We want a new piece for the gift shops and design stores that buy our carved animals: a small wooden narwhal on a closed box that swims when you flick a switch. It's a crank automaton, but with a motor in the box instead of a handle. People will put it on a desk or a shelf and leave it running, so the motion has to sell it. I want a wave running down the body from head to tail, not a stiff animal nodding. Every part of the body should rise and fall by at least 10 mm, with one stroke every two to three seconds.

It has to fit a space 200 mm long, 90 mm deep and 250 mm high, tusk included and while it moves. Keep it under 300 g so it posts cheaply. It should run four hours on a charge, charge from an ordinary USB-C phone charger, and keep swimming while plugged in. It lives indoors, in rooms that are dry in winter and damp in summer.

People will grab the animal while it's running. That mustn't ruin it, and if something does bend, or the battery gets old, we should be able to replace it at our own bench without breaking the box open. We'll make about 300 a year. It's a premium present, so good wood and careful work are worth paying for, but I don't want to pay for tooling that 300 a year can't carry. How it's made and who supplies the parts is up to you.

---

**What the swimming asks for**

A wave needs at least three driven points along the body, each a little behind the one ahead. I take a 7 mm throw, so each point lifts 14 mm. With 60° between neighbours, a point midway between two of them still lifts 14 × cos 30° = 12.1 mm, above the 10 mm asked.

With 90° the body would bend about 19° each way over the middle point (14 mm over some 43 mm). With 60° it is about 9°, which short wooden hinges can share.

The animal is light. The trunk is about 86 mm long with a mean section near 275 mm², so 24 cm³ or 15 g of walnut. Tail, flippers, tusk and pins bring it to about 21 g. The hard case is a hand holding it while the motor pushes.

**Getting three timed strokes out of one motor**

| Option | What happens here | Verdict |
|---|---|---|
| Two wires, stiff body | Rocks and nods, no wave | Fails the main aim |
| Cams with followers that fall back | About 0.07 N of weight per wire must overcome guide friction | May hang up |
| Crankshaft bent from rod | Stroke and timing depend on many bends | Hard to repeat |
| Three grooved eccentrics on a straight shaft | Push and pull; drilled holes set the timing | Chosen |

The shaft lies along the animal, so one shaft serves all three wires. The price is that each wire also rocks sideways.

If the lid guided the wires, only 27 mm above the shaft, that sway would reach about ±24 mm at the head. A bridge puts the guides 70 mm above the shaft and cuts it to about ±5 mm, which looks like swimming.

**Keeping five loose pieces in order**

The animal has head, chest, belly, flank and tail, joined by four hinges. Seen from the side, that chain has seven freedoms. Three wires fix three heights and the middle guide fixes the position along the box, so three remain and the body would flop between its stops.

A leaf spring under each hinge tongue takes these up. It is 0.3 × 1.5 mm with 12.8 mm free. At the waist's 16° stop its tip is pushed about 1.4 mm, so the stress is 1.5 × 190,000 × 0.3 × 1.4 / 12.8² ≈ 730 MPa. Full-hard 301 strip yields at about 965 MPa. Fatigue isn't shown: the leaf bends at every stroke, so it must be worked out once the share between the hinges is known.

Roll is stopped at one place only. The middle wire's eye sits on a 0.9 mm neck, 0.1 mm longer than the wire is thick, so the belly can tilt less than 2° on it. The outer eyes have 2 mm necks and can tilt about 20°, because the wires sway out of step.

That sway also turns the belly about 5° each way. The middle eccentric's groove is therefore 4 mm wide, which lets its loop swivel 8° each way. The outer grooves are 1.3 mm.

**Guides and wires**

The wires are 0.8 mm. Each ends below in an open loop that springs over the eccentric's 24 mm rim, and above in an eye on a screwed pivot. No wire is glued, so a bent one comes out through the open floor.

The outer guides are 1.6 × 9 mm slots. The middle one is a keyhole: the eye passes the slot, then the wire snaps through a 0.7 mm neck into a 1.2 mm throat. The wires lean up to 6°. Through the full 6 mm bar the middle wire would need 1.4 mm and jam, so the guides are relieved to a 2.5 mm land.

**Torque, bearings and the hand**

Lifting the whole animal on one throw takes 0.21 N × 7 mm = 1.5 mN·m. With springs and friction I estimate 4 mN·m, still to be tested. The gear motor is rated at 20 mN·m and 24 rpm, a stroke every 2.5 s.

Its peak of 35 mN·m puts 5 N into a wire held at mid-stroke, which I take as the design load. The 4 mm shaft bends less than 0.02 mm under that. Near the ends of the stroke, or on USB power, the motor can push harder, so the wires must give first; that is to be tested.

An aluminium sleeve joins the shaft to the motor and carries that end. A brass bush carries the other. Its 4.2 mm bore accepts a small offset from the motor.

Motor, shaft and bush sit on one plywood carrier. It goes in from below and is held by two screws through the front wall.

**Power in a box with open slots**

The motor circuit draws 0.35 W / 3.7 V = 95 mA, so four hours take 380 mAh. A 400 mAh cell would leave only 5% for the cut-off and for age. I take one of 500 mAh, 1 mm thicker, which gives 5.3 hours on paper and still lies 2.5 mm under its cover. The board charges at 200 mA and feeds the motor from USB when plugged in. A plywood cover keeps what falls straight through the lid slots off the cell and board.

The three plugs all differ, so none fits the wrong socket. The motor and switch leads loop through a clip in the corner behind the motor, clear of the eccentrics, with enough slack to draw the floor 30 mm away.

**Box size and wall**

The box is 112 × 70 × 68 mm with 5 mm walls: 178 cm³, about 114 g of walnut. Walls of 8 mm would add some 55 g and take 6 mm from the depth inside, where the eccentrics clear the carrier by only 2 mm.

**Materials and processes at 300 a year**

| Pieces | Material | Process | What it asks of the shape |
|---|---|---|---|
| Box, bridge, flippers | Walnut | Routed | Cutter reliefs in inside corners |
| Head, chest, belly, flank, tail | Walnut | Carved on the router; hinge-pin holes (none in the tail) jig-drilled | Mortises open at the ends |
| Tongues, cheek, board rails | Beech | Routed | Flat profiles |
| Corner blocks | Beech | Sawn, drilled | Plain blocks |
| Carrier, cell cover | Plywood | Routed | Flat profiles |
| Push wires | Stainless spring steel 301 | Bent | Open loop and eye |
| Leaf springs | Stainless spring steel 301 | Laser-cut, tumbled | Flat strip |
| Eccentrics | Acetal | Turned, drilled | Round groove |
| Shaft | Stainless steel 303 | Sawn, chamfered, jig-drilled | Blind holes set the timing |
| Sleeve | Aluminium 6061-T6 | Turned, tapped | Both bores in one chucking |
| Bush, pivots | Brass C360 | Turned | Round |
| Motor plate | Aluminium 5052-H32 | Laser-cut | Flat |
| Charging board | FR4 | Etched, components placed | Flat, two screw holes |

None of these needs a mould. Motor, cell, toggle, connectors, inserts, pins, screws and the twisted-wire tusk are bought.

**Assembly, and getting back in**

1. Glue the walls and corner blocks. Build bridge and toggle onto the lid, then glue and pin it on.
2. Build the drive on its carrier, bring it in from below and fit the front screws.
3. Feed each wire up through lid and bridge, eye first, and spring its loop onto its eccentric.
4. Join the animal on the bench, hold it to the eyes and screw in the three pivots.
5. Plug in the leads and screw on the floor.

Four floor screws open the box again for the cell, wires or drive.

**Check against the brief**

| Target | Verdict |
|---|---|
| Wave, each part lifting 10 mm | Met by geometry: 12.1 mm at the least; the share between hinges is to be tested |
| Stroke in 2 to 3 s | Not shown over the whole range: 2.5 s at 3.7 V, but the 24 rpm goes with 20 mN·m and the animal asks about 4, so it may swim faster. Nothing regulates the speed, so it is about 2 s or less on USB power. The board cuts the motor off at 3.2 V, where a stroke should take 2.5 × 3.7 / 3.2 = 2.9 s; at 2.9 V it would take about 3.2 s and miss. Both ends are tight, so the stroke must be timed with the animal on, just before the cut-off and on USB power. If it misses, the motor needs a regulated supply or another gear ratio |
| 200 × 90 × 250 mm, moving | Met: about 181 × 75 × 222 mm by estimate; 179 × 70 × 193 mm as assembled |
| Under 300 g | Met by estimate: 210 to 240 g |
| Four hours | 5.3 h on paper, less what the 3.2 V cut-off leaves unused; to be tested. An ageing cell will fall short once it gives under 380 mAh, 76% of its rating |
| USB-C, runs while charging | Not shown: the board's circuit isn't drawn yet. It needs 5.1 kΩ from each CC pin to ground, or a USB-C charger gives no power; then to be tested |
| Survives being held | To be tested |
| Bench repair | Met for wires, cell and drive, which come out through the floor. The animal unscrews whole, but a leaf spring glued inside it can't be changed alone; the buyer must say whether swapping the whole animal will do |
| Dry and damp rooms | Missed on paper: with its grain along the box, the lid moves 70 × 0.0027 × 6 = 1.1 mm in depth between 6% and 12% moisture, but is glued to end walls that hardly move that way, and may split. It must be made of veneered plywood, and so must the floor, which is screwed down and has only 0.4 mm of play. Then to be tested; the middle throat has only about 0.14 mm spare |
| 300 a year without heavy tooling | Met: jigs, no moulds |
| Premium cost | Not costed |

Trade-offs that stay open:

- There is no slip clutch. A held animal relies on the wires and their loops giving. The 0.4 A stall current is below the 0.5 A fuse, so with the fuse alone a wire that jams with nobody near would leave the motor heating in a closed wooden box beside the lithium cell. The board therefore switches the motor off once it has drawn over 0.25 A for 2 s. Running takes about 0.1 A, and a stall at least 0.4 × 3.2 / 3.7 = 0.35 A, more on USB power. The price is that an animal held still for 2 s stops, and swims again only when the toggle is flicked off and on. The buyer has yet to be asked about that. Before release this must be tested, on cell and USB power alike.
- The sway out of step is taken up by play in eyes, guides and hinges, which may rattle. If it can be heard on a desk, the eyes and guides need soft liners, as the play itself must stay.
- At the bottom of its stroke the tail wire passes about 0.2 mm from the side of its lid slot and runs close to the end of its guide slot. It may brush either, so the lid slot must be widened and the guide slot lengthened before release.

design.py (build123d, millimetres) builds the pieces and their assembly, and ends with product, the parts list, where each made piece names the folder of its shop programs. Its other words: bodies: what moves as one, the first standing still; joins: how the copies of a body hold; joints: a tree, each at 0 in the pose drawn; holds_by: the pair that keeps a setting, or hand, or load; flexible: thin and springy; loops: pins that close a linkage; springs: their two ends; cables: drawn only; order: each copy with the way it comes from, and how far; show: about six seconds of the product at work; along: threaded on before the wire is fixed; in_place: wound, tied or threaded where it sits; limbs: a latch, tab or flap that bends as part of its piece; yearly: how many are made in a year; spec: the ratings, loads, sizes and flows of such a product; drives: what moves each axis; tools: tool points with their payload. Part 1 of 2:

FILE: design.py
"""Wooden narwhal automaton: a gear motor turns three eccentrics in a walnut box, and three wires make the jointed animal swim."""
from functools import cache
from math import acos, asin, atan2, copysign, cos, degrees, pi, radians, sin, tan

from build123d import *


# ---- Box
BOX_W, BOX_D, BOX_H, WALL = 112, 70, 68, 5
IN_X, IN_Y, IN_TOP = BOX_W / 2 - WALL, BOX_D / 2 - WALL, BOX_H - WALL
LONG_TAB, END_TAB, FINGER_Z = 28, 14, (21, 41)
FIT, EASE = 0.1, 0.5  # glue play of a joint; the eased edges of the box
FLOOR_PLAY = 0.2  # round the tabs, since the floor comes off
RELIEF_D = 1.6  # the cutter runs into each inside corner so that the finger seats
NAIL_D, NAIL_L, NAIL_PILOT = 1, 12, 0.9  # headless pins, driven flush
LID_NAILS = [(sx * x, sy * y) for x, y in ((48, IN_Y + WALL / 2), (25, IN_Y + WALL / 2), (IN_X + WALL / 2, 20)) for sx in (-1, 1) for sy in (-1, 1)]
END_NAILS = [(sy * (IN_Y + WALL / 2), z) for sy in (-1, 1) for z in (15, 50)]
FRONT_SCREW_Z, FRONT_SCREW = (12, 51), (3, 14)
SMALL_SCREW = (2, 14)  # floor and bridge
CLEAR, PILOT, PAN_PILOT = 0.2, 0.7, 1.6  # a screw's clearance hole over its size; its pilot hole as a share of it; the pan screws' pilot hole
BLOCK = (9, 12, 10)  # corner blocks that take the floor screws
BLOCKS = [(sx * (IN_X - BLOCK[0] / 2), sy * (IN_Y - BLOCK[1] / 2)) for sx in (-1, 1) for sy in (-1, 1)]

# ---- Lid and bridge
MID_X, MID_Y = 9, 3  # the middle wire's guide
SLOT_W, SLOT_L, SLOT_PITCH = 6, 26, 22
BRIDGE_W, BRIDGE_D, BRIDGE_H, BRIDGE_T, BRIDGE_FINGER = 78, 26, 41, 6, 14
POST_X = (BRIDGE_W - BRIDGE_T) / 2
POSTS = [(MID_X + side * POST_X, MID_Y) for side in (-1, 1)]
GUIDE_PITCH, GUIDE_W, GUIDE_L = 29, 1.6, 9  # the outer guides are alike
# The middle guide is a keyhole: the wire's eye goes up through its slot, and the wire is then sprung sideways into the throat at its end
KEYHOLE_L, KEYHOLE_X, THROAT_D, THROAT_X = 4.4, -0.5, 1.2, 2.1
GUIDE_LAND, GUIDE_RELIEF = 2.5, 3.5  # all three are relieved underneath
BRIDGE_TOP = BOX_H + BRIDGE_H
GUIDE_Z = BRIDGE_TOP - GUIDE_LAND / 2

# ---- Toggle: the lid takes the M6 x 0.75 bush of a standard miniature switch
SWITCH_AT, SWITCH_BODY, SWITCH_SINK = (-44, 10), (8, 13, 10), 2
BUSH_M, BUSH_PITCH, BUSH_TOP, LEVER_PIVOT, LEVER_L, LEVER_THROW = 6, 0.75, 5, 3, 14, 12
SWITCH_WASHER, SWITCH_NUT = (14, 0.8), (11, 1.4, 7.4, 4.2)

# ---- Crank: three grooved eccentrics, cross-pinned on one straight shaft
CRANK_Z, THROW, LAG, CRANK_POSE = 38, 7, 60, 60  # angles run from the back over the top
THROWS, THROW_PITCH = {"tail": -1, "belly": 0, "head": 1}, 21.5
SHAFT_D, SHAFT_L, SLIP, LEAD_IN = 4, 68, 0.03, 0.3
ROOT_D, RIM_D, RIM_T, HUB_T, LIGHTENING = 21, 24, 1.2, 4, (11, 3.5)  # the lightening hole's size and place
GROOVE = {"tail": 1.3, "belly": 4, "head": 1.3}  # the middle wire's loop swivels in its groove as the animal sways
CROSS_PIN, PIN_SPRING, SHAFT_HOLE = (1.5, 5), 0.015, 2.5  # a slotted spring pin, drawn as it sits; the shaft's holes are blind, so that each eccentric goes on at one angle only
BUSH_D, BUSH_BORE, BUSH_FLANGE, BUSH_LEAD = 5.9, 4.2, (7.5, 1), 0.2

# ---- Carrier and motor
CHEEK_X, CHEEK_T, CHEEK_H, CHEEK_SINK, MORTISE_RELIEF = 36, 5, 12, 6, 3.2
GEARBOX, MOTOR_OFFSET, MOTOR_CAN, MOTOR_HOLES = (10, 24, 9.3), 12, (12, 15.2), 9  # the plate takes its two M1.6 screws and its 4 mm boss
MOTOR_X, MOTOR_SHAFT, MOTOR_FLAT = -36, (3, 10), 1  # the flat lies so far from the axis
SLEEVE_X, SLEEVE_D, SLEEVE_L, SLEEVE_SEAT = MOTOR_X + 3, 10, 14.5, 7  # the shaft goes so deep into the sleeve, against a shoulder
SET_SCREW, SET_SCREW_END = (3, 3), 3.5
SHAFT_X = SLEEVE_X + SLEEVE_L - SLEEVE_SEAT
PLATE_T, PLATE_H, PAN_SCREW, MOTOR_SCREW = 1, 15, (2.2, 9.5), (1.6, 3, 2.4)
CARRIER_T, CARRIER_ARM, CARRIER_POST, CARRIER_Z, CARRIER_X, CARRIER_R = 12, 18, 13, (6, 57), (MOTOR_X + PLATE_T, 44.5), 4
CARRIER_BACK, WINDOWS, WINDOW_H = -IN_Y + CARRIER_T, [(-13.5, 21), (18, 30)], 11  # each window's x and length
CHEEK_L = MID_Y - CARRIER_BACK + CHEEK_SINK
PLATE_SCREWS = [(-IN_Y + CARRIER_T / 2, CRANK_Z + side * 4) for side in (-1, 1)]  # into the carrier's end: y, z

# ---- Cell and board, under a cover that keeps off what falls through the lid's slots
CELL, CELL_AT, TAPE_T = (35, 25, 6), (0, -4), 1
BOARD, BOARD_X, BOARD_Z, BOARD_R, BOARD_HOLE, BOARD_SCREW = (68, 20, 1.6), -6, 9, 1, 2.7, (2.2, 6.5)
BOARD_Y = IN_Y - 1 - BOARD[1] / 2
RAIL_X, RAIL_T, RAIL_Y, RAIL_STEP, RAIL_R, RAIL_SINK = 23.5, 7, (-5, 26), 7, 1.6, 1.5  # a rail carries the board behind its step, and the cover ahead of it
COVER, COVER_Y, COVER_Z, COVER_SCREW_Y, COVER_HOLE = (55, 46, 1.5), 6, 14.5, 1, 2.6
USB_OPENING, USB_Z = (14, 8.5), BOARD_Z + BOARD[2] + 1.6  # clears the 12.35 x 6.5 body of a USB Type-C plug
LAMP_X = USB_OPENING[0] / 2 - 0.8  # the charging lamp shines through the same opening, beside the plug
# JST PH and XH, with the sizes of their two-pole housings
PH = {"name": "PH", "socket code": "K", "plug code": "PHR", "amps": 2, "pitch": 2, "socket": (5.9, 4.5, 6), "floor": 1.5, "plug": (4.9, 3.5, 6.5)}
XH = {"name": "XH", "socket code": "A", "plug code": "XHP", "amps": 3, "pitch": 2.5, "socket": (7.4, 5.75, 7), "floor": 2.3, "plug": (5.7, 4.1, 7.5)}
# Each socket's y, series and poles: no two are alike, so that each plug mates with its own socket only
SOCKET_X, SOCKETS = -33.5, {"cell": (-6.2, PH, 3), "motor": (-0.4, PH, 2), "switch": (6, XH, 2)}
PLUG_GRIP, PLUG_KEY, PLUG_RIM, LEAD_D = 0.06, 1, 1, 0.9
CLIP, CLIP_AT = (8, 10, 4), (18, 25)  # on the tail-end wall: y, z

# ---- Animal. Each piece's x runs from its rear seam towards the tusk; rows are x, half width, top, bottom.
FULLNESS = 2.3
ROWS = {
    "flank": [(-2, 4.6, 4.8, -4.8), (7, 6.1, 6.6, -6.3), (16, 7.4, 8.0, -7.5), (26, 8.6, 9.2, -8.6)],
    "belly": [(-2, 8.3, 8.6, -8.7), (6, 9.3, 9.5, -10), (14, 10.1, 10.4, -10.8), (23, 10.6, 11.4, -10.8)],
    "chest": [(-2, 10.5, 11, -11), (6, 10.7, 11, -11.5), (13, 10.7, 11, -11.5), (21, 10.5, 11, -10.8)],
    "head": [(-2, 10.6, 11, -11), (3, 10.4, 10.8, -10.9), (8, 9.8, 10.3, -10.2), (13, 8.6, 9.2, -8.8), (17, 7, 7.6, -7), (20, 5.2, 5.7, -5.1), (22, 3.1, 3.5, -3), (23, 1.3, 1.4, -1.3)],
}
LENGTH = {"flank": 24, "belly": 20.5, "chest": 19, "head": 23}
# The seam behind each piece: how much the body turns up there, the gap at the hinge, and the wedges above and below the hinge in degrees
SEAM = {"flank": (0, 0.8, 5, 4), "belly": (0, 1.5, 6, 0), "chest": (10, 0.4, 12, 0), "head": (9, 0.4, 4, 0)}
HINGE_Z = {"flank": 0.8, "belly": 0, "chest": 4.5, "head": 4.5}
SWING = {"flank": [-8, 13], "belly": [-7, 16], "chest": [-1.5, 15], "head": [-1.5, 7]}  # from stop to stop; the back hollows as the angle rises
MORTISE_TOP = {"flank": 3, "belly": 3.3, "chest": 4.3, "head": 3.5}  # over the pin
ROLL, YAW, PITCH = 26, 3.5, 5  # of the belly: the animal lists towards the front
TAIL_PLAN = [(0, 4.4), (-8, 3.9), (-15, 3.9), (-21, 6.2), (-27, 11.5), (-33, 16), (-38, 18), (-42, 18.3)]
TAIL_EDGE, TAIL_NOTCH = [(-42, 18.3), (-40.8, 12), (-40.4, 6), (-39.8, 2.6)], (-37.2, 1.6)  # the notch between the flukes: its point and radius
TAIL_TOP = [(1, 4.2), (-8, 4.2), (-17, 4.4), (-30, 3), (-43, 1.6)]
TAIL_BOTTOM = [(1, -4), (-8, -3.8), (-17, -4.6), (-30, -4.8), (-43, -4)]
TAIL_ROUND = 0.8
TONGUE_T, TONGUE_R, TONGUE_ROOT, TONGUE_BEVEL, HINGE_X, TONGUE_HOLE, TONGUE_PLAY = 3, 2.1, 8, 0.5, 4, 1.7, 0.2
# Under each tongue lies a leaf spring. Its heel is trapped in the tongue's mortise and its tip presses on a ledge in the piece ahead,
# so that the hinges carry the animal's weight and share each bend between them
LEAF_T, LEAF_W, LEAF_L, LEAF_HEEL, LEAF_Z, LEAF_ROOM = 0.3, 1.5, 16.3, 3.5, -2.9, 0.4  # its top face lies so far under the pin
LEAF_PRESS = {"flank": 0.2, "belly": 0.35, "chest": 0.3, "head": 0.15}  # the leaf is drawn flat, so far into its ledge; the pin's play takes 0.1 of it
MORTISE_DEPTH, MORTISE_R, LEDGE_X, LEDGE_H = 8.9, 0.8, 7, 0.7
HINGE_D, HINGE_HOLE = 1.5, 1.4
HINGE_PIN = {"flank": (8, -3.5), "belly": (14, -5.5), "chest": (14, -4.5), "head": (14, -4.5)}  # length, and y of its blind end
FLIPPER_T, FLIPPER_R, FLIPPER_ROUND, FLIPPER_SPLAY, SEAT_RUN = 3, 4.5, 1, 10, 8
FLIPPER_FRONT = [(4.5, 0), (4.3, -8), (2.4, -15.5), (-1.3, -21.5), (-5, -25)]
FLIPPER_BACK = [(-7.2, -23.5), (-5.2, -16), (-4.3, -8), (-4.5, 0)]
FLIPPER_AT, FLIPPER_SWING = (11.5, 7, -5), {-1: -11, 1: 28}  # near and far
TUSK_L, TUSK_ROOT, TUSK_RISE, STRAND_D, STRAND_PITCH = 58, 7, 5, 0.7, 6.5
TUSK_HOLE = 1.5

# ---- Wires and pivots
WIRE_D = 0.8
LOOP_PLAY, LOOP_TURN, LOOP_NECK, LOOP_LIP = 0.4, 315, 3, 30  # a wire's foot is an open loop that springs over its eccentric's rim; its end is turned out
LOOP_SET = {"head": 0, "belly": -5.5, "tail": 0}  # degrees about the wire: the middle loop is at one end of its swivel
LOOP_R = (ROOT_D + LOOP_PLAY + WIRE_D) / 2
EYE_R, EYE_TURN, NECK_R, NECK_L = 1.6, 295, 1.6, 3.6
MID_EYE = (12.6, -1, 150)  # the animal is placed from here
PIVOT_AT = {"head": (7, 9.5, 1.5), "belly": (6.5, 9, 2), "tail": (-16.5, 3.6, 0)}  # x, seat from the centre plane, z
INSERT, INSERT_FLANGE, INSERT_HOLE, PIVOT_SEAT = (2.8, 4), (4, 0.8), (2.7, 4.6), 5  # diameters and lengths
PIVOT_HEAD, PIVOT_ROUND, PIVOT_SOCKET = (3.6, 1.3), 0.4, (1.5, 1)  # for a 1.5 hexagon key
PIVOT_THREAD, PIVOT_RELIEF, PIVOT_NECK_D = (1.6, 0.35, 4), (1.1, 0.9), 2.2  # M1.6, screwed home on the neck with thread lock
PIVOT_NECK = {"head": 2, "belly": 0.9, "tail": 2}  # the middle eye is held flat, so that the animal can't roll; the outer two can tilt
KNEES = {"head": [(0, 17, 30), (2, 44, 200)], "belly": [(0, 90, 120)], "tail": [(0, 16, 15), (-6.8, 66, 150)]}  # a wire's bends: x and height from its eccentric's centre, and radius
FLEX_FROM = {"head": 14, "belly": 78, "tail": 14}  # height from the eccentric's centre at which a wire is taken to give
FLEX = {"head": [-4, 1], "belly": [-6.5, 6.5], "tail": [-1, 2]}
EYE_SET = {"head": (23, 7), "tail": (26, 5)}  # the outer eyes are canted and twisted by so many degrees

UP = (Align.CENTER, Align.CENTER, Align.MIN)
DOWN = (Align.CENTER, Align.CENTER, Align.MAX)


# ---------------------------------------------------------------- box
def inside_corners(points):
    """Centres of the corner reliefs of an outline that runs anticlockwise."""
    centres = []
    for a, b, c in zip(points[-1:] + points[:-1], points, points[1:] + points[:1]):
        come, go = (Vector(b) - Vector(a)).normalized(), (Vector(c) - Vector(b)).normalized()
        if come.cross(go).Z < 0:
            centres.append(Vector(b) + (go - come).normalized() * (RELIEF_D / 2 - 0.05))
    return centres


def fingered(points):
    with BuildSketch() as outline:
        Polygon(*points, align=None)
        with Locations(*inside_corners(points)):
            Circle(RELIEF_D / 2, mode=Mode.SUBTRACT)
    return outline.sketch


def mirrored(right):
    """An outline from its right half, bottom to top."""
    return right + [(-x, y) for x, y in right[::-1]]


def long_wall_outline():
    tab, (low, high), out = LONG_TAB / 2, FINGER_Z, BOX_W / 2
    return mirrored([(tab, 0), (tab, WALL), (IN_X, WALL), (IN_X, low), (out, low), (out, high), (IN_X, high), (IN_X, IN_TOP), (tab, IN_TOP), (tab, BOX_H)])


def end_wall_outline():
    tab, low, high, out = END_TAB / 2, FINGER_Z[0] - FIT / 2, FINGER_Z[1] + FIT / 2, BOX_D / 2
    return mirrored([(tab, 0), (tab, WALL), (out, WALL), (out, low), (IN_Y, low), (IN_Y, high), (out, high), (out, IN_TOP), (tab, IN_TOP), (tab, BOX_H)])


def lid_outline(play=0):
    long, end = (LONG_TAB + FIT) / 2 + play, (END_TAB + FIT) / 2 + play
    quarter = [(IN_X - play, end), (BOX_W / 2, end), (BOX_W / 2, BOX_D / 2), (long, BOX_D / 2), (long, IN_Y - play)]
    return mirrored([(x, -y) for x, y in quarter[::-1]] + quarter)


def housings(width, height, places):
    """Pockets for square ends, with the cutter run into their corners."""
    inset = MORTISE_RELIEF * 0.68
    with BuildSketch() as pockets, Locations(*places):
        Rectangle(width + FIT, height + FIT)
        with GridLocations(width + FIT - inset, height + FIT - inset, 2, 2):
            Circle(MORTISE_RELIEF / 2)
    return pockets.sketch


def board_of(points):
    """One side of the box, inner face on z = 0, with the edges eased that become the box's own."""
    outline = fingered(points)
    bounds = outline.bounding_box()
    with BuildPart() as board:
        with Locations(bounds.center()):
            Box(bounds.size.X, bounds.size.Y, WALL, align=UP)
        chamfer(board.edges().group_by(Axis.Z)[-1], EASE)
        extrude(outline, WALL, mode=Mode.INTERSECT)
    return board.part


def countersunk(d):
    CounterSinkHole((d + CLEAR) / 2, d, counter_sink_angle=90)


def make_front_wall():
    with BuildPart() as wall:
        add(board_of(long_wall_outline()))
        with Locations(*[(0, z, WALL) for z in FRONT_SCREW_Z]):
            countersunk(FRONT_SCREW[0])
    return wall.part


def usb_opening():
    with BuildSketch() as opening, Locations((0, USB_Z)):
        RectangleRounded(*USB_OPENING, 2)
    return opening.sketch


def make_back_wall():
    with BuildPart() as wall:
        add(board_of(long_wall_outline()))
        extrude(usb_opening(), WALL, mode=Mode.SUBTRACT)
    return wall.part


def make_end_wall():
    with BuildPart() as wall:
        add(board_of(end_wall_outline()))
        with Locations(*END_NAILS):
            Hole(NAIL_PILOT / 2)
    return wall.part


def lid_slots():
    with BuildSketch() as slots, Locations((MID_X, MID_Y)), GridLocations(SLOT_PITCH, 0, 3, 1):
        RectangleRounded(SLOT_W, SLOT_L, 2)
    return slots.sketch


def switch_pocket():
    with BuildSketch() as pocket, Locations(SWITCH_AT):  # keeps the toggle from turning
        RectangleRounded(SWITCH_BODY[0] + 0.4, SWITCH_BODY[1] + 3, 1.6)
    return pocket.sketch


def make_lid():
    with BuildPart() as lid:
        add(board_of(lid_outline()))
        extrude(lid_slots(), WALL, mode=Mode.SUBTRACT)
        with Locations(*LID_NAILS):
            Hole(NAIL_PILOT / 2)
        with Locations(SWITCH_AT):
            Hole((BUSH_M + CLEAR) / 2)
        extrude(switch_pocket(), SWITCH_SINK, mode=Mode.SUBTRACT)
        with Locations(*[Location((x, y, 0), (180, 0, 0)) for x, y in POSTS]):
            countersunk(SMALL_SCREW[0])
    return lid.part


def rail_housings():
    return housings(RAIL_T, RAIL_Y[1] - RAIL_Y[0], [(side * RAIL_X, -sum(RAIL_Y) / 2) for side in (-1, 1)])


def make_floor():
    with BuildPart() as floor:
        add(board_of(lid_outline(FLOOR_PLAY)))
        extrude(rail_housings(), RAIL_SINK, mode=Mode.SUBTRACT)
        with Locations(*[(x, y, WALL) for x, y in BLOCKS]):
            countersunk(SMALL_SCREW[0])
    return floor.part


def make_corner_block():
    with BuildPart() as block:
        Box(*BLOCK, align=UP)
        Hole(PILOT * SMALL_SCREW[0] / 2)
    return block.part


def post_outline():
    notch = (BRIDGE_FINGER + FIT) / 2
    return mirrored([(BRIDGE_D / 2, 0), (BRIDGE_D / 2, BRIDGE_H), (notch, BRIDGE_H), (notch, BRIDGE_H - BRIDGE_T)])


def bar_outline():
    shoulder, finger = BRIDGE_W / 2 - BRIDGE_T, BRIDGE_FINGER / 2
    return mirrored([(shoulder, -BRIDGE_D / 2), (shoulder, -finger), (BRIDGE_W / 2, -finger), (BRIDGE_W / 2, finger), (shoulder, finger), (shoulder, BRIDGE_D / 2)])


POST_PILOT = SMALL_SCREW[1] - WALL + 1


def make_bridge_post():
    with BuildPart() as post:
        extrude(fingered(post_outline()), BRIDGE_T)
        with Locations(Location((0, 0, BRIDGE_T / 2), (90, 0, 0))):
            Hole(PILOT * SMALL_SCREW[0] / 2, POST_PILOT)
    return post.part


def guides():
    with BuildSketch() as slots:
        with GridLocations(2 * GUIDE_PITCH, 0, 2, 1):
            SlotOverall(GUIDE_L, GUIDE_W)
        with Locations((KEYHOLE_X, 0)):
            SlotOverall(KEYHOLE_L, GUIDE_W)
    return slots.sketch


def guide_reliefs():
    with BuildSketch() as reliefs, GridLocations(GUIDE_PITCH, 0, 3, 1):
        SlotOverall(GUIDE_L + 0.5, GUIDE_RELIEF)
    return reliefs.sketch


def make_bridge_bar():
    with BuildPart() as bar:
        extrude(fingered(bar_outline()), BRIDGE_T)
        extrude(guides(), BRIDGE_T, mode=Mode.SUBTRACT)
        with Locations((THROAT_X, 0)):
            Hole(THROAT_D / 2)
        extrude(guide_reliefs(), BRIDGE_T - GUIDE_LAND, mode=Mode.SUBTRACT)
        with GridLocations(2 * POST_X, 0, 2, 1):
            Hole(NAIL_PILOT / 2)
    return bar.part


# ---------------------------------------------------------------- drive
throw_angle = lambda name: CRANK_POSE - THROWS[name] * LAG
pin_offset = lambda name: (GROOVE[name] + HUB_T) / 2
CROSS_HOLES = {name: MID_X + k * THROW_PITCH + pin_offset(name) - SHAFT_X for name, k in THROWS.items()}


def cross_hole(name):
    """The mouth of an eccentric's hole in the shaft, z outward: it faces away from the throw."""
    return Rot(0, 0, throw_angle(name)) * Location((-SHAFT_D / 2, 0, CROSS_HOLES[name]), (0, -90, 0))


def make_shaft():
    with BuildPart() as shaft:
        Cylinder(SHAFT_D / 2, SHAFT_L, align=UP)
        chamfer(shaft.edges().filter_by(GeomType.CIRCLE), LEAD_IN)
        with Locations(*map(cross_hole, THROWS)):
            Hole(CROSS_PIN[0] / 2, SHAFT_HOLE)
    return shaft.part


def eccentric(name):
    """The groove's centre is the origin; the shaft runs along z, one throw towards -x."""
    half = GROOVE[name] / 2
    with BuildPart() as disc:
        with Locations((0, 0, -half - RIM_T)):
            Cylinder(RIM_D / 2, RIM_T + GROOVE[name] + HUB_T, align=UP)
        chamfer(disc.edges().group_by(Axis.Z)[0], LEAD_IN)
        with BuildSketch(Plane.XY.offset(-half)):
            Circle(RIM_D)
            Circle(ROOT_D / 2, mode=Mode.SUBTRACT)
        extrude(amount=GROOVE[name], mode=Mode.SUBTRACT)
        with Locations(Location((-THROW, 0, -half - RIM_T), (180, 0, 0))):
            CounterSinkHole((SHAFT_D + SLIP) / 2, SHAFT_D / 2 + LEAD_IN, counter_sink_angle=90)
        with Locations((LIGHTENING[1], 0)):
            Hole(LIGHTENING[0] / 2)
        with Locations(Location((-RIM_D / 2, 0, pin_offset(name)), (0, -90, 0))):
            Hole(CROSS_PIN[0] / 2, RIM_D / 2 - THROW)
    return disc.part


def make_outer_eccentric():
    return eccentric("head")


def make_middle_eccentric():
    return eccentric("belly")


SET_SCREWS = [(SET_SCREW_END, MOTOR_FLAT), (SLEEVE_L - SET_SCREW_END, SHAFT_D / 2)]  # along the sleeve, and the tip's height over the axis


def make_coupling_sleeve():
    """The motor's end is z = 0; the set screws come from +y."""
    with BuildPart() as sleeve:
        Cylinder(SLEEVE_D / 2, SLEEVE_L, align=UP)
        with Locations(Rot(180, 0, 0)):
            CounterSinkHole((MOTOR_SHAFT[0] + SLIP) / 2, MOTOR_SHAFT[0] / 2 + LEAD_IN, counter_sink_angle=90)
        with Locations((0, 0, SLEEVE_L)):
            CounterSinkHole((SHAFT_D + SLIP) / 2, SHAFT_D / 2 + LEAD_IN, SLEEVE_SEAT, 90)
        with Locations(*[Location((0, SLEEVE_D / 2, z), (-90, 0, 0)) for z, _ in SET_SCREWS]):
            Hole(SET_SCREW[0] / 2, SLEEVE_D / 2)
    return sleeve.part


def ring(outside, bore, length):
    with BuildPart() as tube:
        Cylinder(outside / 2, length, align=UP)
        Hole(bore / 2)
    return tube.part


def make_bush():
    with BuildPart() as bush:
        Cylinder(BUSH_D / 2, CHEEK_T, align=UP)
        Cylinder(BUSH_FLANGE[0] / 2, BUSH_FLANGE[1], align=DOWN)
        Hole(BUSH_BORE / 2)
        chamfer(bush.edges().group_by(Axis.Z)[-1], BUSH_LEAD)
    return bush.part


CHEEK_HOLE = BUSH_D + FIT


def cheek_outline():
    with BuildSketch() as outline:
        Circle(CHEEK_H / 2)
        Rectangle(CHEEK_L, CHEEK_H, align=(Align.MAX, Align.CENTER))
    return outline.sketch


def make_cheek():
    with BuildPart() as cheek:
        extrude(cheek_outline(), CHEEK_T)
        Hole(CHEEK_HOLE / 2)
    return cheek.part


def carrier_outline():
    with BuildSketch() as cross:
        with Locations((CARRIER_X[0], CRANK_Z)):
            Rectangle(CARRIER_X[1] - CARRIER_X[0], CARRIER_ARM, align=(Align.MIN, Align.CENTER))
        with Locations((0, CARRIER_Z[0])):
            Rectangle(CARRIER_POST, CARRIER_Z[1] - CARRIER_Z[0], align=(Align.CENTER, Align.MIN))
        fillet([v for v in cross.vertices() if abs(v.X) < CARRIER_POST], CARRIER_R)
    return cross.sketch


def carrier_windows():
    with BuildSketch() as windows:
        for x, length in WINDOWS:
            with Locations((x, CRANK_Z)):
                SlotOverall(length, WINDOW_H)
    return windows.sketch


def cheek_mortise():
    return housings(CHEEK_T, CHEEK_H, [(CHEEK_X + CHEEK_T / 2, CRANK_Z)])


def make_carrier():
    """Lies against the front wall with z = CARRIER_T; x and y are the box's x and z."""
    with BuildPart() as carrier:
        extrude(carrier_outline(), CARRIER_T)
        extrude(carrier_windows(), CARRIER_T, mode=Mode.SUBTRACT)
        extrude(cheek_mortise(), CHEEK_SINK, mode=Mode.SUBTRACT)
        with Locations(*[(0, z) for z in FRONT_SCREW_Z]):
            Hole(PILOT * FRONT_SCREW[0] / 2)
        with Locations(*[Location((CARRIER_X[0], z, CARRIER_BACK - y), (0, -90, 0)) for y, z in PLATE_SCREWS]):
            Hole(PAN_PILOT / 2, PAN_SCREW[1])
    return carrier.part


def motor_plate_outline():
    """Round the motor's shaft, and cut away over its can; x is the box's y, and y its z."""
    root, tip, top, low, screw = 1 - IN_Y - MID_Y, GEARBOX[0] / 2, PLATE_H / 2, -MOTOR_OFFSET + MOTOR_CAN[0] / 2 + 0.4, (MOTOR_SCREW[0] + CLEAR) / 2
    with BuildSketch() as plate:
        Polygon((root, -top), (-tip - 2, -top), (-tip, low), (tip, low), (tip, top), (root, top), align=None)
        fillet(plate.vertices(), 1)
        Circle(2.1, mode=Mode.SUBTRACT)
        with Locations((0, MOTOR_HOLES / 2)):
            Circle(screw, mode=Mode.SUBTRACT)
        with Locations((0, -MOTOR_HOLES / 2 - 2)):
            SlotCenterToCenter(4, 2 * screw, rotation=90, mode=Mode.SUBTRACT)
        with Locations(*[(y - MID_Y, z - CRANK_Z) for y, z in PLATE_SCREWS]):
            Circle((PAN_SCREW[0] + CLEAR) / 2, mode=Mode.SUBTRACT)
    return plate.sketch


def make_motor_plate():
    with BuildPart() as plate:
        extrude(motor_plate_outline(), PLATE_T)
    return plate.part


RAIL_PILOTS = [(BOARD_Y, BOARD_Z), (COVER_SCREW_Y, COVER_Z)]


def rail_outline():
    """x and y are the box's y and z."""
    (front, back), foot = RAIL_Y, WALL - RAIL_SINK
    with BuildSketch() as outline:
        Polygon((front, foot), (back, foot), (back, BOARD_Z), (RAIL_STEP, BOARD_Z), (RAIL_STEP, COVER_Z), (front, COVER_Z), align=None)
        fillet(outline.vertices().sort_by_distance((RAIL_STEP, BOARD_Z, 0))[0], RAIL_R)
    return outline.sketch


def make_board_rail():
    with BuildPart() as rail:
        extrude(rail_outline(), RAIL_T / 2, both=True)
        with Locations(*[Location((y, z, 0), (-90, 0, 0)) for y, z in RAIL_PILOTS]):
            Hole(PAN_PILOT / 2)
    return rail.part


COVER_HOLES = [(side * RAIL_X, COVER_SCREW_Y - COVER_Y) for side in (-1, 1)]


def cover_outline():
    with BuildSketch() as outline:
        RectangleRounded(*COVER[:2], 2)
    return outline.sketch


def make_cell_cover():
    with BuildPart() as cover:
        extrude(cover_outline(), COVER[2])
        with Locations(*COVER_HOLES):
            Hole(COVER_HOLE / 2)
    return cover.part


def make_charging_board():
    with BuildPart() as board:
        with BuildSketch(), Locations((BOARD_X, 0)):
            RectangleRounded(*BOARD[:2], BOARD_R)
        extrude(amount=BOARD[2])
        with GridLocations(2 * RAIL_X, 0, 2, 1):
            Hole(BOARD_HOLE / 2)
    return board.part


# ---------------------------------------------------------------- animal
def section(x, half, top, bottom):
    """A full oval across the animal."""
    power = lambda v: copysign(abs(v) ** (2 / FULLNESS), v)
    turns = [2 * pi * k / 16 - pi / 2 for k in range(16)]
    points = [(x, half * power(round(cos(t), 9)), (top + bottom) / 2 + (top - bottom) / 2 * power(round(sin(t), 9))) for t in turns]
    return Face(Wire([Edge.make_spline([Vector(p) for p in points], periodic=True, parameters=list(range(17)))]))


def seam_face(name, side, reach=20):
    """Top, ridge and bottom (x, z) of a face at the seam behind that piece, from the seam; side 1 is the piece ahead, -1 the one behind."""
    kink, gap, top, bottom = SEAM[name]
    corners = [(gap / 2 + reach * tan(radians(wedge / 2)), HINGE_Z[name] + up * reach) for wedge, up in ((top, 1), (0, 0), (bottom, -1))]
    return [tuple(Vector(side * x, z).rotate(Axis.Z, -side * kink / 2))[:2] for x, z in corners]


AHEAD = {"tail": "flank", "flank": "belly", "belly": "chest", "chest": "head"}


def ends_of(name):
    """Side view of the room between a piece's two faces."""
    rear = seam_face(name, 1) if name in SEAM else [(-50, 20), (-50, -20)]
    front = [(LENGTH.get(name, 0) + x, z) for x, z in seam_face(AHEAD[name], -1)] if name in AHEAD else [(30, 20), (30, -20)]
    with BuildSketch(Plane.XZ) as room:
        Polygon(*rear, *front[::-1], align=None)
    return room.sketch


def hinge_of(name):
    """The cross pin in that piece: it lies straight ahead of the piece behind."""
    return Vector(HINGE_X, 0, HINGE_Z[name]).rotate(Axis.Y, SEAM[name][0])


LEAF_BACK = -HINGE_X - TONGUE_ROOT  # from the pin


def mortise_outline(width, low, high):
    with BuildSketch() as mortise, Locations((0, (low + high) / 2)):
        RectangleRounded(width, high - low, MORTISE_R)
    return mortise.sketch


def swing_mortise(name):
    """The two levels of the mortise in a piece's rear face, each with the x of its end: the deeper one's floor is the leaf's ledge."""
    pin, tip = hinge_of(name), Vector(LEAF_BACK + LEAF_L, 0, LEAF_Z - LEAF_T).rotate(Axis.Y, SEAM[name][0])
    ledge, top = pin.Z + tip.Z + LEAF_PRESS[name], pin.Z + MORTISE_TOP[name]
    return [(mortise_outline(TONGUE_T + TONGUE_PLAY, low, top), end) for low, end in ((ledge - LEDGE_H, LEDGE_X), (ledge, MORTISE_DEPTH))]


def tongue_mortise(name):
    """The two levels of the mortise in a piece's front face: the deeper one grips the leaf's heel."""
    pin, end = HINGE_Z[AHEAD[name]], LENGTH.get(name, 0) - TONGUE_ROOT
    low, top = pin + LEAF_Z - LEAF_T - FIT / 2, pin + TONGUE_R + FIT / 2
    return [(mortise_outline(TONGUE_T + FIT, low - room, top), end + heel) for room, heel in ((LEAF_ROOM, LEAF_HEEL), (0, 0))]


def cut_mortise(levels, mouth):
    for outline, end in levels:
        extrude(Plane.YZ.offset(end) * outline, mouth - end, mode=Mode.SUBTRACT)


def pivot_seat(name):
    x, seat, z = PIVOT_AT[name]
    return Location((x, -seat, z), (90, 0, 0))


def drill_pivot(name):
    with Locations(pivot_seat(name)):
        Cylinder(PIVOT_SEAT / 2, 3, align=UP, mode=Mode.SUBTRACT)
        Hole(INSERT_HOLE[0] / 2, INSERT_HOLE[1])


@cache
def carved(name):
    """The outside of a piece of the trunk, between its bevelled faces."""
    with BuildPart() as piece:
        loft([section(*row) for row in ROWS[name]])
        extrude(ends_of(name), 20, both=True, mode=Mode.INTERSECT)
    return piece.part


def jointed(name):
    with BuildPart() as piece:
        add(carved(name))
        cut_mortise(swing_mortise(name), -2)
        if name in AHEAD:
            cut_mortise(tongue_mortise(name), LENGTH[name] + 2)
        with Locations(Location(hinge_of(name) + Vector(0, HINGE_PIN[name][1], 0), (-90, 0, 0))):
            Cylinder(HINGE_HOLE / 2, 20, align=UP, mode=Mode.SUBTRACT)
        if name in PIVOT_AT:
            drill_pivot(name)
    return piece.part


def make_flank():
    return jointed("flank")


def make_belly():
    return jointed("belly")


def flipper_seat(side):
    """The floor of a flipper's seat, z outward; side -1 is the near flank."""
    x, y, z = FLIPPER_AT
    return Pos(x, side * y, z) * Rot(side * (FLIPPER_SPLAY - 90), 0, 0) * Rot(0, 0, 90 + side * 90) * Rot(0, 0, -side * FLIPPER_SWING[side])


def flipper_recess(side):
    with BuildSketch(Plane(flipper_seat(side))) as recess, Locations((0, -SEAT_RUN / 2)):
        SlotCenterToCenter(SEAT_RUN, 2 * FLIPPER_R + 2 * FIT, rotation=90)
    return recess.sketch


def make_chest():
    with BuildPart() as chest:
        add(jointed("chest"))
        for side in (-1, 1):
            extrude(flipper_recess(side), SEAT_RUN, mode=Mode.SUBTRACT)
    return chest.part


TUSK_PLACE = Pos(LENGTH["head"], 0, 0) * Rot(0, 90 - TUSK_RISE, 0)


def make_head():
    with BuildPart() as head:
        add(jointed("head"))
        with Locations(TUSK_PLACE):
            Hole(TUSK_HOLE / 2, TUSK_ROOT)
    return head.part


def tail_plan():
    with BuildSketch() as plan:
        with BuildLine():
            side = Spline(*TAIL_PLAN)
            edge = Spline(*TAIL_EDGE)
            notch = Line(TAIL_EDGE[-1], (TAIL_NOTCH[0], 0))
            mirror([side, edge, notch], Plane.XZ)
            Line(TAIL_PLAN[0], (0, -TAIL_PLAN[0][1]))
        make_face()
        fillet([v for v in plan.vertices() if v.X < -1 and abs(v.Y) < 2 * TAIL_EDGE[-1][1]], TAIL_NOTCH[1])
        fillet([v for v in plan.vertices() if abs(v.Y) > TAIL_EDGE[1][1]], 1)
    return plan.sketch


@cache
def carved_tail():
    with BuildPart() as tail:
        with BuildSketch(Plane.XZ):
            with BuildLine():
                Spline(*TAIL_TOP)
                Spline(*TAIL_BOTTOM)
                Line(TAIL_TOP[0], TAIL_BOTTOM[0])
                Line(TAIL_TOP[-1], TAIL_BOTTOM[-1])
            make_face()
        extrude(amount=20, both=True)
        extrude(tail_plan(), 10, both=True, mode=Mode.INTERSECT)
        fillet([e for e in tail.edges() if e.bounding_box().size.Z < 4 and e.center().X < -1], TAIL_ROUND)
        extrude(ends_of("tail"), 20, both=True, mode=Mode.INTERSECT)
    return tail.part


def make_tail():
    with BuildPart() as tail:
        add(carved_tail())
        cut_mortise(tongue_mortise("tail"), 2)
        drill_pivot("tail")
    return tail.part


def tongue_outline():
    """The pin is the origin. The heel reaches down to the leaf; ahead of it the leaf has room to bend."""
    heel = LEAF_BACK + LEAF_HEEL
    with BuildSketch() as outline:
        Polygon((LEAF_BACK, LEAF_Z), (heel, LEAF_Z), (heel - LEAF_Z - TONGUE_R, -TONGUE_R), (0, -TONGUE_R), (0, TONGUE_R), (LEAF_BACK, TONGUE_R), align=None)
        fillet(outline.vertices().sort_by_distance((heel, -TONGUE_R / 2, 0))[0], 1)
        Circle(TONGUE_R)
    return outline.sketch


def make_tongue():
    with BuildPart() as tongue:
        extrude(tongue_outline(), TONGUE_T / 2, both=True)
        chamfer([e for e in tongue.edges() if abs(e.center().Z) > 1 and e.center().X > LEAF_BACK + 0.1], TONGUE_BEVEL)
        Hole(TONGUE_HOLE / 2)
    return tongue.part


def leaf_outline():
    with BuildSketch() as outline:
        RectangleRounded(LEAF_L, LEAF_W, 0.3, align=(Align.MIN, Align.CENTER))
    return outline.sketch


def make_leaf_spring():
    with BuildPart() as leaf:
        extrude(leaf_outline(), LEAF_T)
    return leaf.part


def flipper_outline():
    with BuildSketch() as outline:
        with BuildLine():
            front = Spline(*FLIPPER_FRONT, tangents=((0, -1), (-1, -0.6)))
            back = Spline(*FLIPPER_BACK, tangents=((0.35, 1), (0, 1)))
            Spline(front @ 1, back @ 0, tangents=(front % 1, back % 0), tangent_scalars=(1.4, 1.4))
            ThreePointArc(back @ 1, (0, FLIPPER_R), front @ 0)
        make_face()
    return outline.sketch


def make_flipper():
    with BuildPart() as flipper:
        extrude(flipper_outline(), FLIPPER_T / 2, both=True)
        fillet(flipper.edges().group_by(Axis.Z)[0] + flipper.edges().group_by(Axis.Z)[-1], FLIPPER_ROUND)
    return flipper.part


def shoulder_screw(neck):
    """The shoulder that seats on the insert is z = 0."""
    (thread, pitch, length), (head, head_l), (key, key_l) = PIVOT_THREAD, PIVOT_HEAD, PIVOT_SOCKET
    with BuildPart() as pivot:
        with Locations((0, 0, -length)):
            Cylinder(thread / 2, length - PIVOT_RELIEF[1], align=UP)
        chamfer(pivot.edges().group_by(Axis.Z)[0], LEAD_IN)
        Cylinder(PIVOT_RELIEF[0] / 2, PIVOT_RELIEF[1], align=DOWN)
        Cylinder(PIVOT_NECK_D / 2, neck, align=UP)
        with Locations((0, 0, neck)):
            Cylinder(head / 2, head_l, align=UP)
        fillet(pivot.edges().group_by(Axis.Z)[-1], PIVOT_ROUND)
        with BuildSketch(Plane.XY.offset(neck + head_l)):
            RegularPolygon(key / 2, 6, major_radius=False)
        extrude(amount=-key_l, mode=Mode.SUBTRACT)
        with Locations((0, 0, neck + head_l - key_l)):
            Cone(0, key / 2, 0.3 * key, align=DOWN, mode=Mode.SUBTRACT)
    return pivot.part


def make_flank_pivot():
    return shoulder_screw(PIVOT_NECK["head"])


def make_belly_pivot():
    return shoulder_screw(PIVOT_NECK["belly"])


# ---------------------------------------------------------------- the pose
X, Y, Z = Vector(1, 0, 0), Vector(0, 1, 0), Vector(0, 0, 1)
point = lambda place, *at: (place * Pos(*at)).position
way = lambda place, *along: point(place, *along) - place.position
eye_in = lambda name: point(pivot_seat(name), 0, 0, INSERT_FLANGE[1] + PIVOT_NECK[name] / 2)
BEHIND = {ahead: name for name, ahead in AHEAD.items()}
step = lambda name: Pos(LENGTH.get(BEHIND[name], 0), 0, 0) * Rot(0, -SEAM[name][0], 0)  # from the piece behind to that piece

PLACE = {"belly": Pos(MID_EYE) * Rot(0, 0, YAW) * Rot(ROLL, 0, 0) * Rot(0, -PITCH, 0) * Pos(-eye_in("belly"))}
PLACE["chest"] = PLACE["belly"] * step("chest")
PLACE["head"] = PLACE["chest"] * step("head")
PLACE["flank"] = PLACE["belly"] * step("belly").inverse()
PLACE["tail"] = PLACE["flank"] * step("flank").inverse()
EYE = {name: point(PLACE[name], eye_in(name)) for name in THROWS}
THROW_WAY = {name: Y.rotate(Axis.X, throw_angle(name)) for name in THROWS}
CENTRE = {name: Vector(MID_X + k * THROW_PITCH, MID_Y, CRANK_Z) + THROW_WAY[name] * THROW for name, k in THROWS.items()}
GUIDE = {name: Vector(MID_X + (k * GUIDE_PITCH if k else THROAT_X), MID_Y, GUIDE_Z) for name, k in THROWS.items()}
# Each wire rocks in the plane through its eccentric's centre and its guide; the middle one points straight at its throat.
ROCK = {name: Pos(centre) * Rot(degrees(atan2(centre.Y - MID_Y, GUIDE_Z - centre.Z)), 0, 0) for name, centre in CENTRE.items()}
ROCK["belly"] *= Rot(0, degrees(asin(THROAT_X / (GUIDE["belly"] - CENTRE["belly"]).length)), 0)


def curl(centre, stem, axis, radius, neck, turn):
    """The end of a wire that runs along stem and curls round centre: a short bend aside, then the ring."""
    flare = acos(neck / (neck + radius))
    foot = centre - stem * (neck + radius) * sin(flare)
    start = foot + (axis.cross(stem) * (1 - cos(flare)) + stem * sin(flare)) * neck
    round_ring = lambda angle: centre + (start - centre).rotate(Axis((0, 0, 0), axis), -angle)
    return [Edge.make_tangent_arc(foot, stem, start), Edge.make_three_point_arc(start, round_ring(turn / 2), round_ring(turn))]


def wire_path(name):
    """A wire's centre line round its eccentric's centre: lip, loop, leg with its wide bends, a cant under the eye, and the eye."""
    eye, knees = point(ROCK[name].inverse(), EYE[name]), [Vector(x, 0, z) for x, z, _ in KNEES[name]]
    if name in EYE_SET:
        axis = Y.rotate(Axis.X, EYE_SET[name][0]).rotate(Axis.Z, EYE_SET[name][1])
    else:
        axis = way(ROCK[name].inverse() * PLACE[name], 0, 1, 0)
    stem = ((eye - knees[-1]) - axis * (eye - knees[-1]).dot(axis)).normalized()
    across = X.rotate(Axis.Z, LOOP_SET[name])
    loop, top = curl(Vector(), -Z, across, LOOP_R, LOOP_NECK, LOOP_TURN), curl(eye, stem, axis, EYE_R, NECK_R, EYE_TURN)
    end, lip_centre = loop[-1] @ 1, (loop[-1] @ 1) * (1 + LOOP_NECK / LOOP_R)
    loop.append(Edge.make_tangent_arc(end, loop[-1] % 1, lip_centre + (end - lip_centre).rotate(Axis((0, 0, 0), across), LOOP_LIP)))
    edges = [Edge.make_three_point_arc(arc @ 1, arc @ 0.5, arc @ 0) for arc in loop[::-1]]
    corners = [last := loop[0] @ 0, *knees, eye - stem * NECK_L, top[0] @ 0]
    for a, b, c, radius in zip(corners, corners[1:], corners[2:], [*(radius for _, _, radius in KNEES[name]), NECK_R]):
        come, go = (b - a).normalized(), (c - b).normalized()
        lead = radius * tan(radians(come.get_angle(go)) / 2)
        edges += [Edge.make_line(last, b - come * lead), Edge.make_tangent_arc(b - come * lead, come, last := b + go * lead)]
    return edges + [Edge.make_line(last, corners[-1]), *top]


def push_wire(name):
    path = wire_path(name)
    with BuildPart() as wire:
        with BuildSketch(Plane(path[0] @ 0, z_dir=path[0] % 0)):
            Circle(WIRE_D / 2)
        sweep(path=Wire(path))
    return wire.part


def make_head_wire():
    return push_wire("head")


def make_middle_wire():
    return push_wire("belly")


def make_tail_wire():
    return push_wire("tail")


# ---------------------------------------------------------------- bought parts
def dowel(d, length):
    with BuildPart() as pin:
        Cylinder(d / 2, length, align=UP)
        chamfer(pin.edges().filter_by(GeomType.CIRCLE), d / 10)
    return pin.part


def spring_pin(d, length):
    with BuildPart() as pin:
        add(dowel(d + PIN_SPRING, length))
        Hole(0.3 * d)
        Box(d, 0.1 * d, length, align=(Align.MIN, Align.CENTER, Align.MIN), mode=Mode.SUBTRACT)
    return pin.part


def nail():
    with BuildPart() as pin:
        with BuildSketch(Plane.XZ):
            Polygon((0, 0), (0, -NAIL_L), (NAIL_D / 2, 1.5 - NAIL_L), (NAIL_D / 2, 0), align=None)
        revolve()
    return pin.part


def cross_recess(d, top):
    with BuildSketch(Plane.XZ) as blade:
        Polygon((-0.55 * d, top), (-0.15 * d, top - 0.5 * d), (0.15 * d, top - 0.5 * d), (0.55 * d, top), align=None)
    for turn in (0, 90):
        extrude(blade.sketch.rotate(Axis.Z, turn), 0.11 * d, both=True, mode=Mode.SUBTRACT)


def wood_screw(d, length):
    with BuildPart() as screw:
        with BuildSketch(Plane.XZ):
            Polygon((0, 0), (0, -length), (0.1, -length), (d / 2, 1.2 * d - length), (d / 2, -d / 2), (d, 0), align=None)
        revolve()
        cross_recess(d, 0)
    return screw.part


def pan_screw(d, length):
    with BuildPart() as screw:
        with BuildSketch(Plane.XZ):
            Polygon((0, 1.8), (0, -length), (0.2, -length), (d / 2, 0.8 * d - length), (d / 2, 0), (2.1, 0), (2.1, 1.1), (1.4, 1.8), align=None)
        revolve()
        cross_recess(d, 1.8)
    return screw.part


def micro_screw(d, length, head):
    with BuildPart() as screw:
        Cylinder(head / 2, 0.5, align=UP)
        Cylinder(d / 2, length, align=DOWN)
        cross_recess(d, 0.5)
    return screw.part


def set_screw(d, length):
    """ISO 4026: its top is z = 0."""
    with BuildPart() as screw:
        Cylinder(d / 2, length, align=DOWN)
        chamfer(screw.edges().group_by(Axis.Z)[0], 0.35)
        with BuildSketch():
            RegularPolygon(d / 4, 6, major_radius=False)
        extrude(amount=-0.4 * d, mode=Mode.SUBTRACT)
    return screw.part


def pivot_insert():
    """The wood's face is z = 0."""
    with BuildPart() as insert:
        Cylinder(INSERT[0] / 2, INSERT[1], align=DOWN)
        chamfer(insert.edges().group_by(Axis.Z)[0], LEAD_IN)
        Cylinder(INSERT_FLANGE[0] / 2, INSERT_FLANGE[1], align=UP)
        Hole(PIVOT_THREAD[0] / 2)
    return insert.part


def tusk_strand():
    """Two wires, twisted together."""
    with BuildSketch() as pair, GridLocations(0.95 * STRAND_D, 0, 2, 1):
        Circle(STRAND_D / 2)
    length = TUSK_L + TUSK_ROOT
    with BuildPart() as strand:
        add(Solid.extrude_linear_with_rotation(pair.face(), (0, 0, 0), (0, 0, length), 360 * length / STRAND_PITCH))
    return strand.part


CAN_FOOT = -5.3
TERMINALS = [(0, -MOTOR_OFFSET + side * 3.7, CAN_FOOT + MOTOR_CAN[1] + 2) for side in (-1, 1)]


def gear_motor():
    """Folded spur gearbox: its face on z = 0, the can beside the output shaft."""
    width, length, depth = GEARBOX
    with BuildPart() as motor:
        with BuildSketch(Plane.XY.offset(-depth)), Locations((0, -MOTOR_OFFSET / 2)):
            RectangleRounded(width, length, 0.6)
        extrude(amount=depth + CAN_FOOT)
        with BuildSketch():
            RectangleRounded(width, length - MOTOR_OFFSET, 0.6)
        extrude(amount=CAN_FOOT)
        Cylinder(2, 0.5, align=UP)
        with BuildSketch(Plane.XY.offset(CAN_FOOT)), Locations((0, -MOTOR_OFFSET)):
            Circle(MOTOR_CAN[0] / 2 - 0.05)
            Rectangle(width, length, mode=Mode.INTERSECT)
        extrude(amount=MOTOR_CAN[1])
        with Locations((0, -MOTOR_OFFSET, CAN_FOOT + MOTOR_CAN[1])):
            Cylinder(2.5, 1, align=UP)
        with Locations(*TERMINALS):
            Box(1.5, 0.3, 2, align=DOWN)
        with Locations((0, 0, 0.5)):
            Hole(MOTOR_SHAFT[0] / 2 + 0.02, 6)
        with GridLocations(0, MOTOR_HOLES, 1, 2):
            Hole(0.8, 3)
    return motor.part


def motor_shaft():
    d, length = MOTOR_SHAFT
    with BuildPart() as shaft:
        with Locations((0, 0, length)):
            Cylinder(d / 2, length + 5.4, align=DOWN)
        chamfer(shaft.edges().group_by(Axis.Z)[-1], LEAD_IN)
        with Locations((0, MOTOR_FLAT + 1, length)):
            Box(d, 2, length - 1, align=DOWN, mode=Mode.SUBTRACT)
    return shaft.part


SWITCH_UNDER = SWITCH_SINK - WALL
LUGS = [(0, side * 4.7, SWITCH_UNDER - SWITCH_BODY[2] - 4) for side in (-1, 0)]


def toggle():
    """The lid's top is z = 0."""
    with BuildPart() as case:
        with Locations((0, 0, SWITCH_UNDER)):
            Box(*SWITCH_BODY, align=DOWN)
            Cylinder(BUSH_M / 2, BUSH_TOP - SWITCH_UNDER, align=UP)
        with Locations(*LUGS):
            Box(2, 0.8, 4, align=UP)
        with Locations((0, 0, LEVER_PIVOT)):
            Sphere(2.05, mode=Mode.SUBTRACT)
            Cone(1.5, 2.1, BUSH_TOP - LEVER_PIVOT, align=UP, mode=Mode.SUBTRACT)
    return case.part


def toggle_lever():
    with BuildPart() as lever:
        Cone(1.3, 1.8, LEVER_L, align=UP)
        fillet(lever.edges().group_by(Axis.Z)[-1], 1.4)
        Sphere(2)
    return lever.part


def toggle_nut():
    flange, thick, collar, height = SWITCH_NUT
    with BuildPart() as nut:
        with BuildSketch():
            Circle(flange / 2)
            with PolarLocations(flange / 2 + 0.1, 30):
                Circle(0.35, mode=Mode.SUBTRACT)
        extrude(amount=thick)
        Cylinder(collar / 2, height, align=UP)
        fillet(nut.edges().group_by(Axis.Z)[-1], 0.4)
        Hole(BUSH_M / 2)
    return nut.part


def jst_size(name, half):
    """Width, depth and height of that lead's socket or plug."""
    _, series, poles = SOCKETS[name]
    width, depth, height = series[half]
    return width + (poles - 2) * series["pitch"], depth, height


def jst_socket(name):
    (width, depth, height), room = jst_size(name, "socket"), jst_size(name, "plug")
    with BuildPart() as socket:
        Box(width, depth, height, align=UP)
        with Locations((0, 0, SOCKETS[name][1]["floor"])):
            Box(*room, align=UP, mode=Mode.SUBTRACT)
            Box(PLUG_KEY + 0.2, depth, height, align=(Align.CENTER, Align.MAX, Align.MIN), mode=Mode.SUBTRACT)
    return socket.part


def jst_plug(name):
    (width, depth, height), rim = jst_size(name, "plug"), jst_size(name, "socket")
    with BuildPart() as plug:
        Box(width, depth + PLUG_GRIP, height, align=UP)
        with Locations((0, -depth / 2, 0)):
            Box(PLUG_KEY, PLUG_KEY, height, align=UP)
        with Locations((0, 0, height)):
            Box(rim[0] - 0.1, rim[1], PLUG_RIM, align=DOWN)
    return plug.part


def cable_clip():
    """A hook on an adhesive pad; the leads lie side by side under it, along x."""
    with BuildPart() as clip:
        Box(*CLIP[:2], 1.9, align=UP)
        Box(CLIP[0] / 2, CLIP[1] - 2, CLIP[2], align=UP)
        with Locations((0, 1, 1.9)):
            Box(CLIP[0], CLIP[1] - 3, LEAD_D + 0.2, align=UP, mode=Mode.SUBTRACT)
    return clip.part


def slab(width, depth, height, corner=1):
    with BuildPart() as block:
        with BuildSketch():
            RectangleRounded(width, depth, corner)
        extrude(amount=height)
    return block.part


# ---------------------------------------------------------------- places
def facing(at, z_dir, x_dir=None):
    return Plane(at, x_dir=x_dir, z_dir=z_dir).location


along_x = lambda x, side=1: facing((x, MID_Y, CRANK_Z), X * side, Y)
END_WALLS = [facing((side * IN_X, 0, 0), X * side, Y * side) for side in (-1, 1)]
MOTOR, SWITCH, BAT = along_x(MOTOR_X), Pos(*SWITCH_AT, BOX_H), Z.rotate(Axis.X, LEVER_THROW)
ECCENTRIC = {name: facing(CENTRE[name], X, THROW_WAY[name]) for name in THROWS}
HINGE = {name: point(PLACE[name], hinge_of(name)) for name in SEAM}
TONGUE = {name: PLACE[name] * Pos(LENGTH.get(name, 0) + HINGE_X, 0, HINGE_Z[ahead]) for name, ahead in AHEAD.items()}

LEAF = {name: place * Pos(LEAF_BACK, 0, LEAF_Z - LEAF_T) for name, place in TONGUE.items()}
TUSK = PLACE["head"] * TUSK_PLACE * Pos(0, 0, -TUSK_ROOT)
flipper_place = lambda side: PLACE["chest"] * flipper_seat(side) * Pos(0, 0, FLIPPER_T / 2) * Rot(0, 90 + side * 90, 0)

SOCKET = {name: Pos(SOCKET_X, BOARD_Y + y, BOARD_Z + BOARD[2]) for name, (y, _, _) in SOCKETS.items()}
PLUG = {name: SOCKET[name] * Pos(0, 0, series["floor"]) for name, (_, series, _) in SOCKETS.items()}
pole_x = lambda name, pole: (pole - (SOCKETS[name][2] - 1) / 2) * SOCKETS[name][1]["pitch"]  # from the socket's middle


def lead(name, pole, colour, *points):
    """A 28 AWG lead from a plug's pole, through points with their directions."""
    start = point(PLUG[name], pole_x(name, pole), 0, jst_size(name, "plug")[2])
    return {"d": LEAD_D, "finish": f"{colour} plastic", "through": [["frame", at, heading] for at, heading in ((start, Z), *points)]}


def slack(lane):
    """A short loop in the corner behind the motor and through the clip: the floor can be drawn 30 away with the plugs in, but no lead reaches an eccentric."""
    x, z = 2.45 - IN_X, CLIP_AT[1] + 1.5 - lane
    return ((-41, 24.5 + lane, 38 - lane), (-1, 0.1, 0)), ((x, 26 + lane / 2, z + 4), (0, 0, -1)), *[((x, CLIP_AT[0] + side * CLIP[0] / 2, z), -Y) for side in (1, -1)]


walnut = lambda folder: {"folder": folder, "material": "walnut", "finish": "walnut"}
beech = lambda folder: {"folder": folder, "material": "beech", "finish": "beech"}
plywood = lambda folder: {"folder": folder, "material": "plywood", "finish": "beech"}
brass = lambda folder: {"folder": folder, "material": "brass C360", "finish": "brass"}
aluminium = lambda folder, grade: {"folder": folder, "material": f"aluminium {grade}", "finish": "aluminium"}
wire = lambda folder: {"folder": folder, "material": "stainless spring steel 301", "finish": "stainless steel"}
MOTOR_NAME = "DC gear motor 3.7 V 0.4 W, folded spur gearbox 250:1, 24 rpm, with suppression capacitor"
TOGGLE_NAME = "miniature toggle switch on-off 3 A, M6 bush"
PIVOTS = {"tail": "Flank pivot-1", "belly": "Belly pivot-1", "head": "Flank pivot-2"}
copies = lambda name, count: [f"{name}-{k + 1}" for k in range(count)]
put = lambda names, come, travel: {"put": names if isinstance(names, list) else [names], "from": come, "travel": travel}
WIRES = {"tail": "Tail wire", "belly": "Middle wire", "head": "Head wire"}
ECCENTRICS = {"tail": "Outer eccentric-1", "belly": "Middle eccentric-1", "head": "Outer eccentric-2"}
HINGES = {"chest": ("chest joint", "belly", "chest", -1), "head": ("neck joint", "chest", "head", -1), "belly": ("waist joint", "belly", "flank", 1), "flank": ("tail joint", "flank", "tail", 1)}
flex_root = lambda name: point(ROCK[name], 0, 0, FLEX_FROM[name])


def segment(name, *more):
    """A piece of the animal with its pivot's insert, its leaf and its tongue."""
    steps = [{"put": [f"{name.title()}-1"]}, *more]
    if name in THROWS:
        steps.append(put(f"Pivot insert-{THROWS[name] + 2}", way(PLACE[name], 0, -1, 0), 8))
    if name in AHEAD:
        steps += [put(f"{piece}-{list(AHEAD).index(name) + 1}", way(PLACE[name], 1, 0, 0), 14) for piece in ("Leaf spring", "Tongue")]
    return {"group": name, "steps": steps}


product = {
    "name": "Wooden narwhal automaton",
    "yearly": 300,
    "pieces": {
        "Front wall": walnut("front_wall"), "Back wall": walnut("back_wall"), "End wall": walnut("end_wall"), "Lid": walnut("lid"), "Floor": walnut("floor"),
        "Bridge post": walnut("bridge_post"), "Bridge bar": walnut("bridge_bar"), "Corner block": beech("corner_block"),
        "Head": walnut("head"), "Chest": walnut("chest"), "Belly": walnut("belly"), "Flank": walnut("flank"), "Tail": walnut("tail"), "Flipper": walnut("flipper"),
        "Tongue": beech("tongue"), "Leaf spring": {**wire("leaf_spring"), "flexible": True},
        "Head wire": wire("head_wire"), "Middle wire": wire("middle_wire"), "Tail wire": wire("tail_wire"),
        **{f"{title} pivot": {**brass(f"{title.lower()}_pivot"), "threads": [{"male": True, "d": PIVOT_THREAD[0], "pitch": PIVOT_THREAD[1], "from": [0, 0, -PIVOT_RELIEF[1]], "to": [0, 0, -PIVOT_THREAD[2]]}]}
           for title in ("Flank", "Belly")},
        "Shaft": {"folder": "shaft", "material": "stainless steel 303", "finish": "stainless steel"},
        **{f"{title} eccentric": {"folder": f"{title.lower()}_eccentric", "material": "acetal (POM)", "finish": "black plastic"} for title in ("Outer", "Middle")},
        "Coupling sleeve": aluminium("coupling_sleeve", "6061-T6"), "Motor plate": aluminium("motor_plate", "5052-H32"),
        "Bush": brass("bush"), "Cheek": beech("cheek"), "Carrier": plywood("carrier"), "Cell cover": plywood("cell_cover"),
        "Board rail": beech("board_rail"), "Charging board": {"folder": "charging_board", "material": "FR4", "finish": "green plastic"},
        "Tusk strand": {"bought": f"two-ply twisted black steel wire 2 x {STRAND_D}, {TUSK_L + TUSK_ROOT} long, ends dressed", "material": "steel", "finish": "blackened steel"},
        "Pivot insert": {"bought": "knurled press-in insert M%g, %g x %g, flange %g" % (PIVOT_THREAD[0], *INSERT, INSERT_FLANGE[0]), "material": "brass", "finish": "brass",
                         "threads": [{"male": False, "d": PIVOT_THREAD[0], "pitch": PIVOT_THREAD[1], "from": [0, 0, INSERT_FLANGE[1]], "to": [0, 0, -INSERT[1]]}]},
        "Edge pin": {"bought": f"headless nail {NAIL_D} x {NAIL_L}", "material": "stainless steel 304", "finish": "stainless steel"},
        "Front screw": {"bought": "WOOD %gx%g" % FRONT_SCREW, "finish": "blackened steel"},
        "Floor screw": {"bought": "WOOD %gx%g" % SMALL_SCREW, "finish": "blackened steel"},
        "Bridge screw": {"bought": "WOOD %gx%g" % SMALL_SCREW, "finish": "blackened steel"},
        "Plate screw": {"bought": "TAPPING %gx%g" % PAN_SCREW}, "Board screw": {"bought": "TAPPING %gx%g" % BOARD_SCREW}, "Cover screw": {"bought": "TAPPING %gx%g" % BOARD_SCREW},
        "Motor screw": {"bought": "miniature pan screw M%g x %g, head %g (JCIS 10-70), thread lock" % MOTOR_SCREW, "material": "steel", "finish": "zinc steel",
                        "threads": [{"male": True, "d": MOTOR_SCREW[0], "pitch": 0.35, "from": [0, 0, 0], "to": [0, 0, -MOTOR_SCREW[1]]}]},
        "Cross pin": {"bought": "slotted spring pin %g x %g (ISO 8752)" % CROSS_PIN, "material": "spring steel", "finish": "blackened steel"},
        "Set screw": {"bought": "ISO4026 M%gx%g" % SET_SCREW},
        "Hinge pin": {"bought": f"ISO2338 {HINGE_D}x{HINGE_PIN['head'][0]}"}, "Tail hinge pin": {"bought": f"ISO2338 {HINGE_D}x{HINGE_PIN['flank'][0]}"},
        "Gear motor": {"bought": MOTOR_NAME, "material": "steel", "finish": "zinc steel", "grams": 18,
                       "threads": [{"male": False, "d": 1.6, "pitch": 0.35, "from": [0, y, 0], "to": [0, y, -3]} for y in (-MOTOR_HOLES / 2, MOTOR_HOLES / 2)]},
        "Motor shaft": {"bought": MOTOR_NAME, "material": "steel", "finish": "stainless steel", "grams": 1},
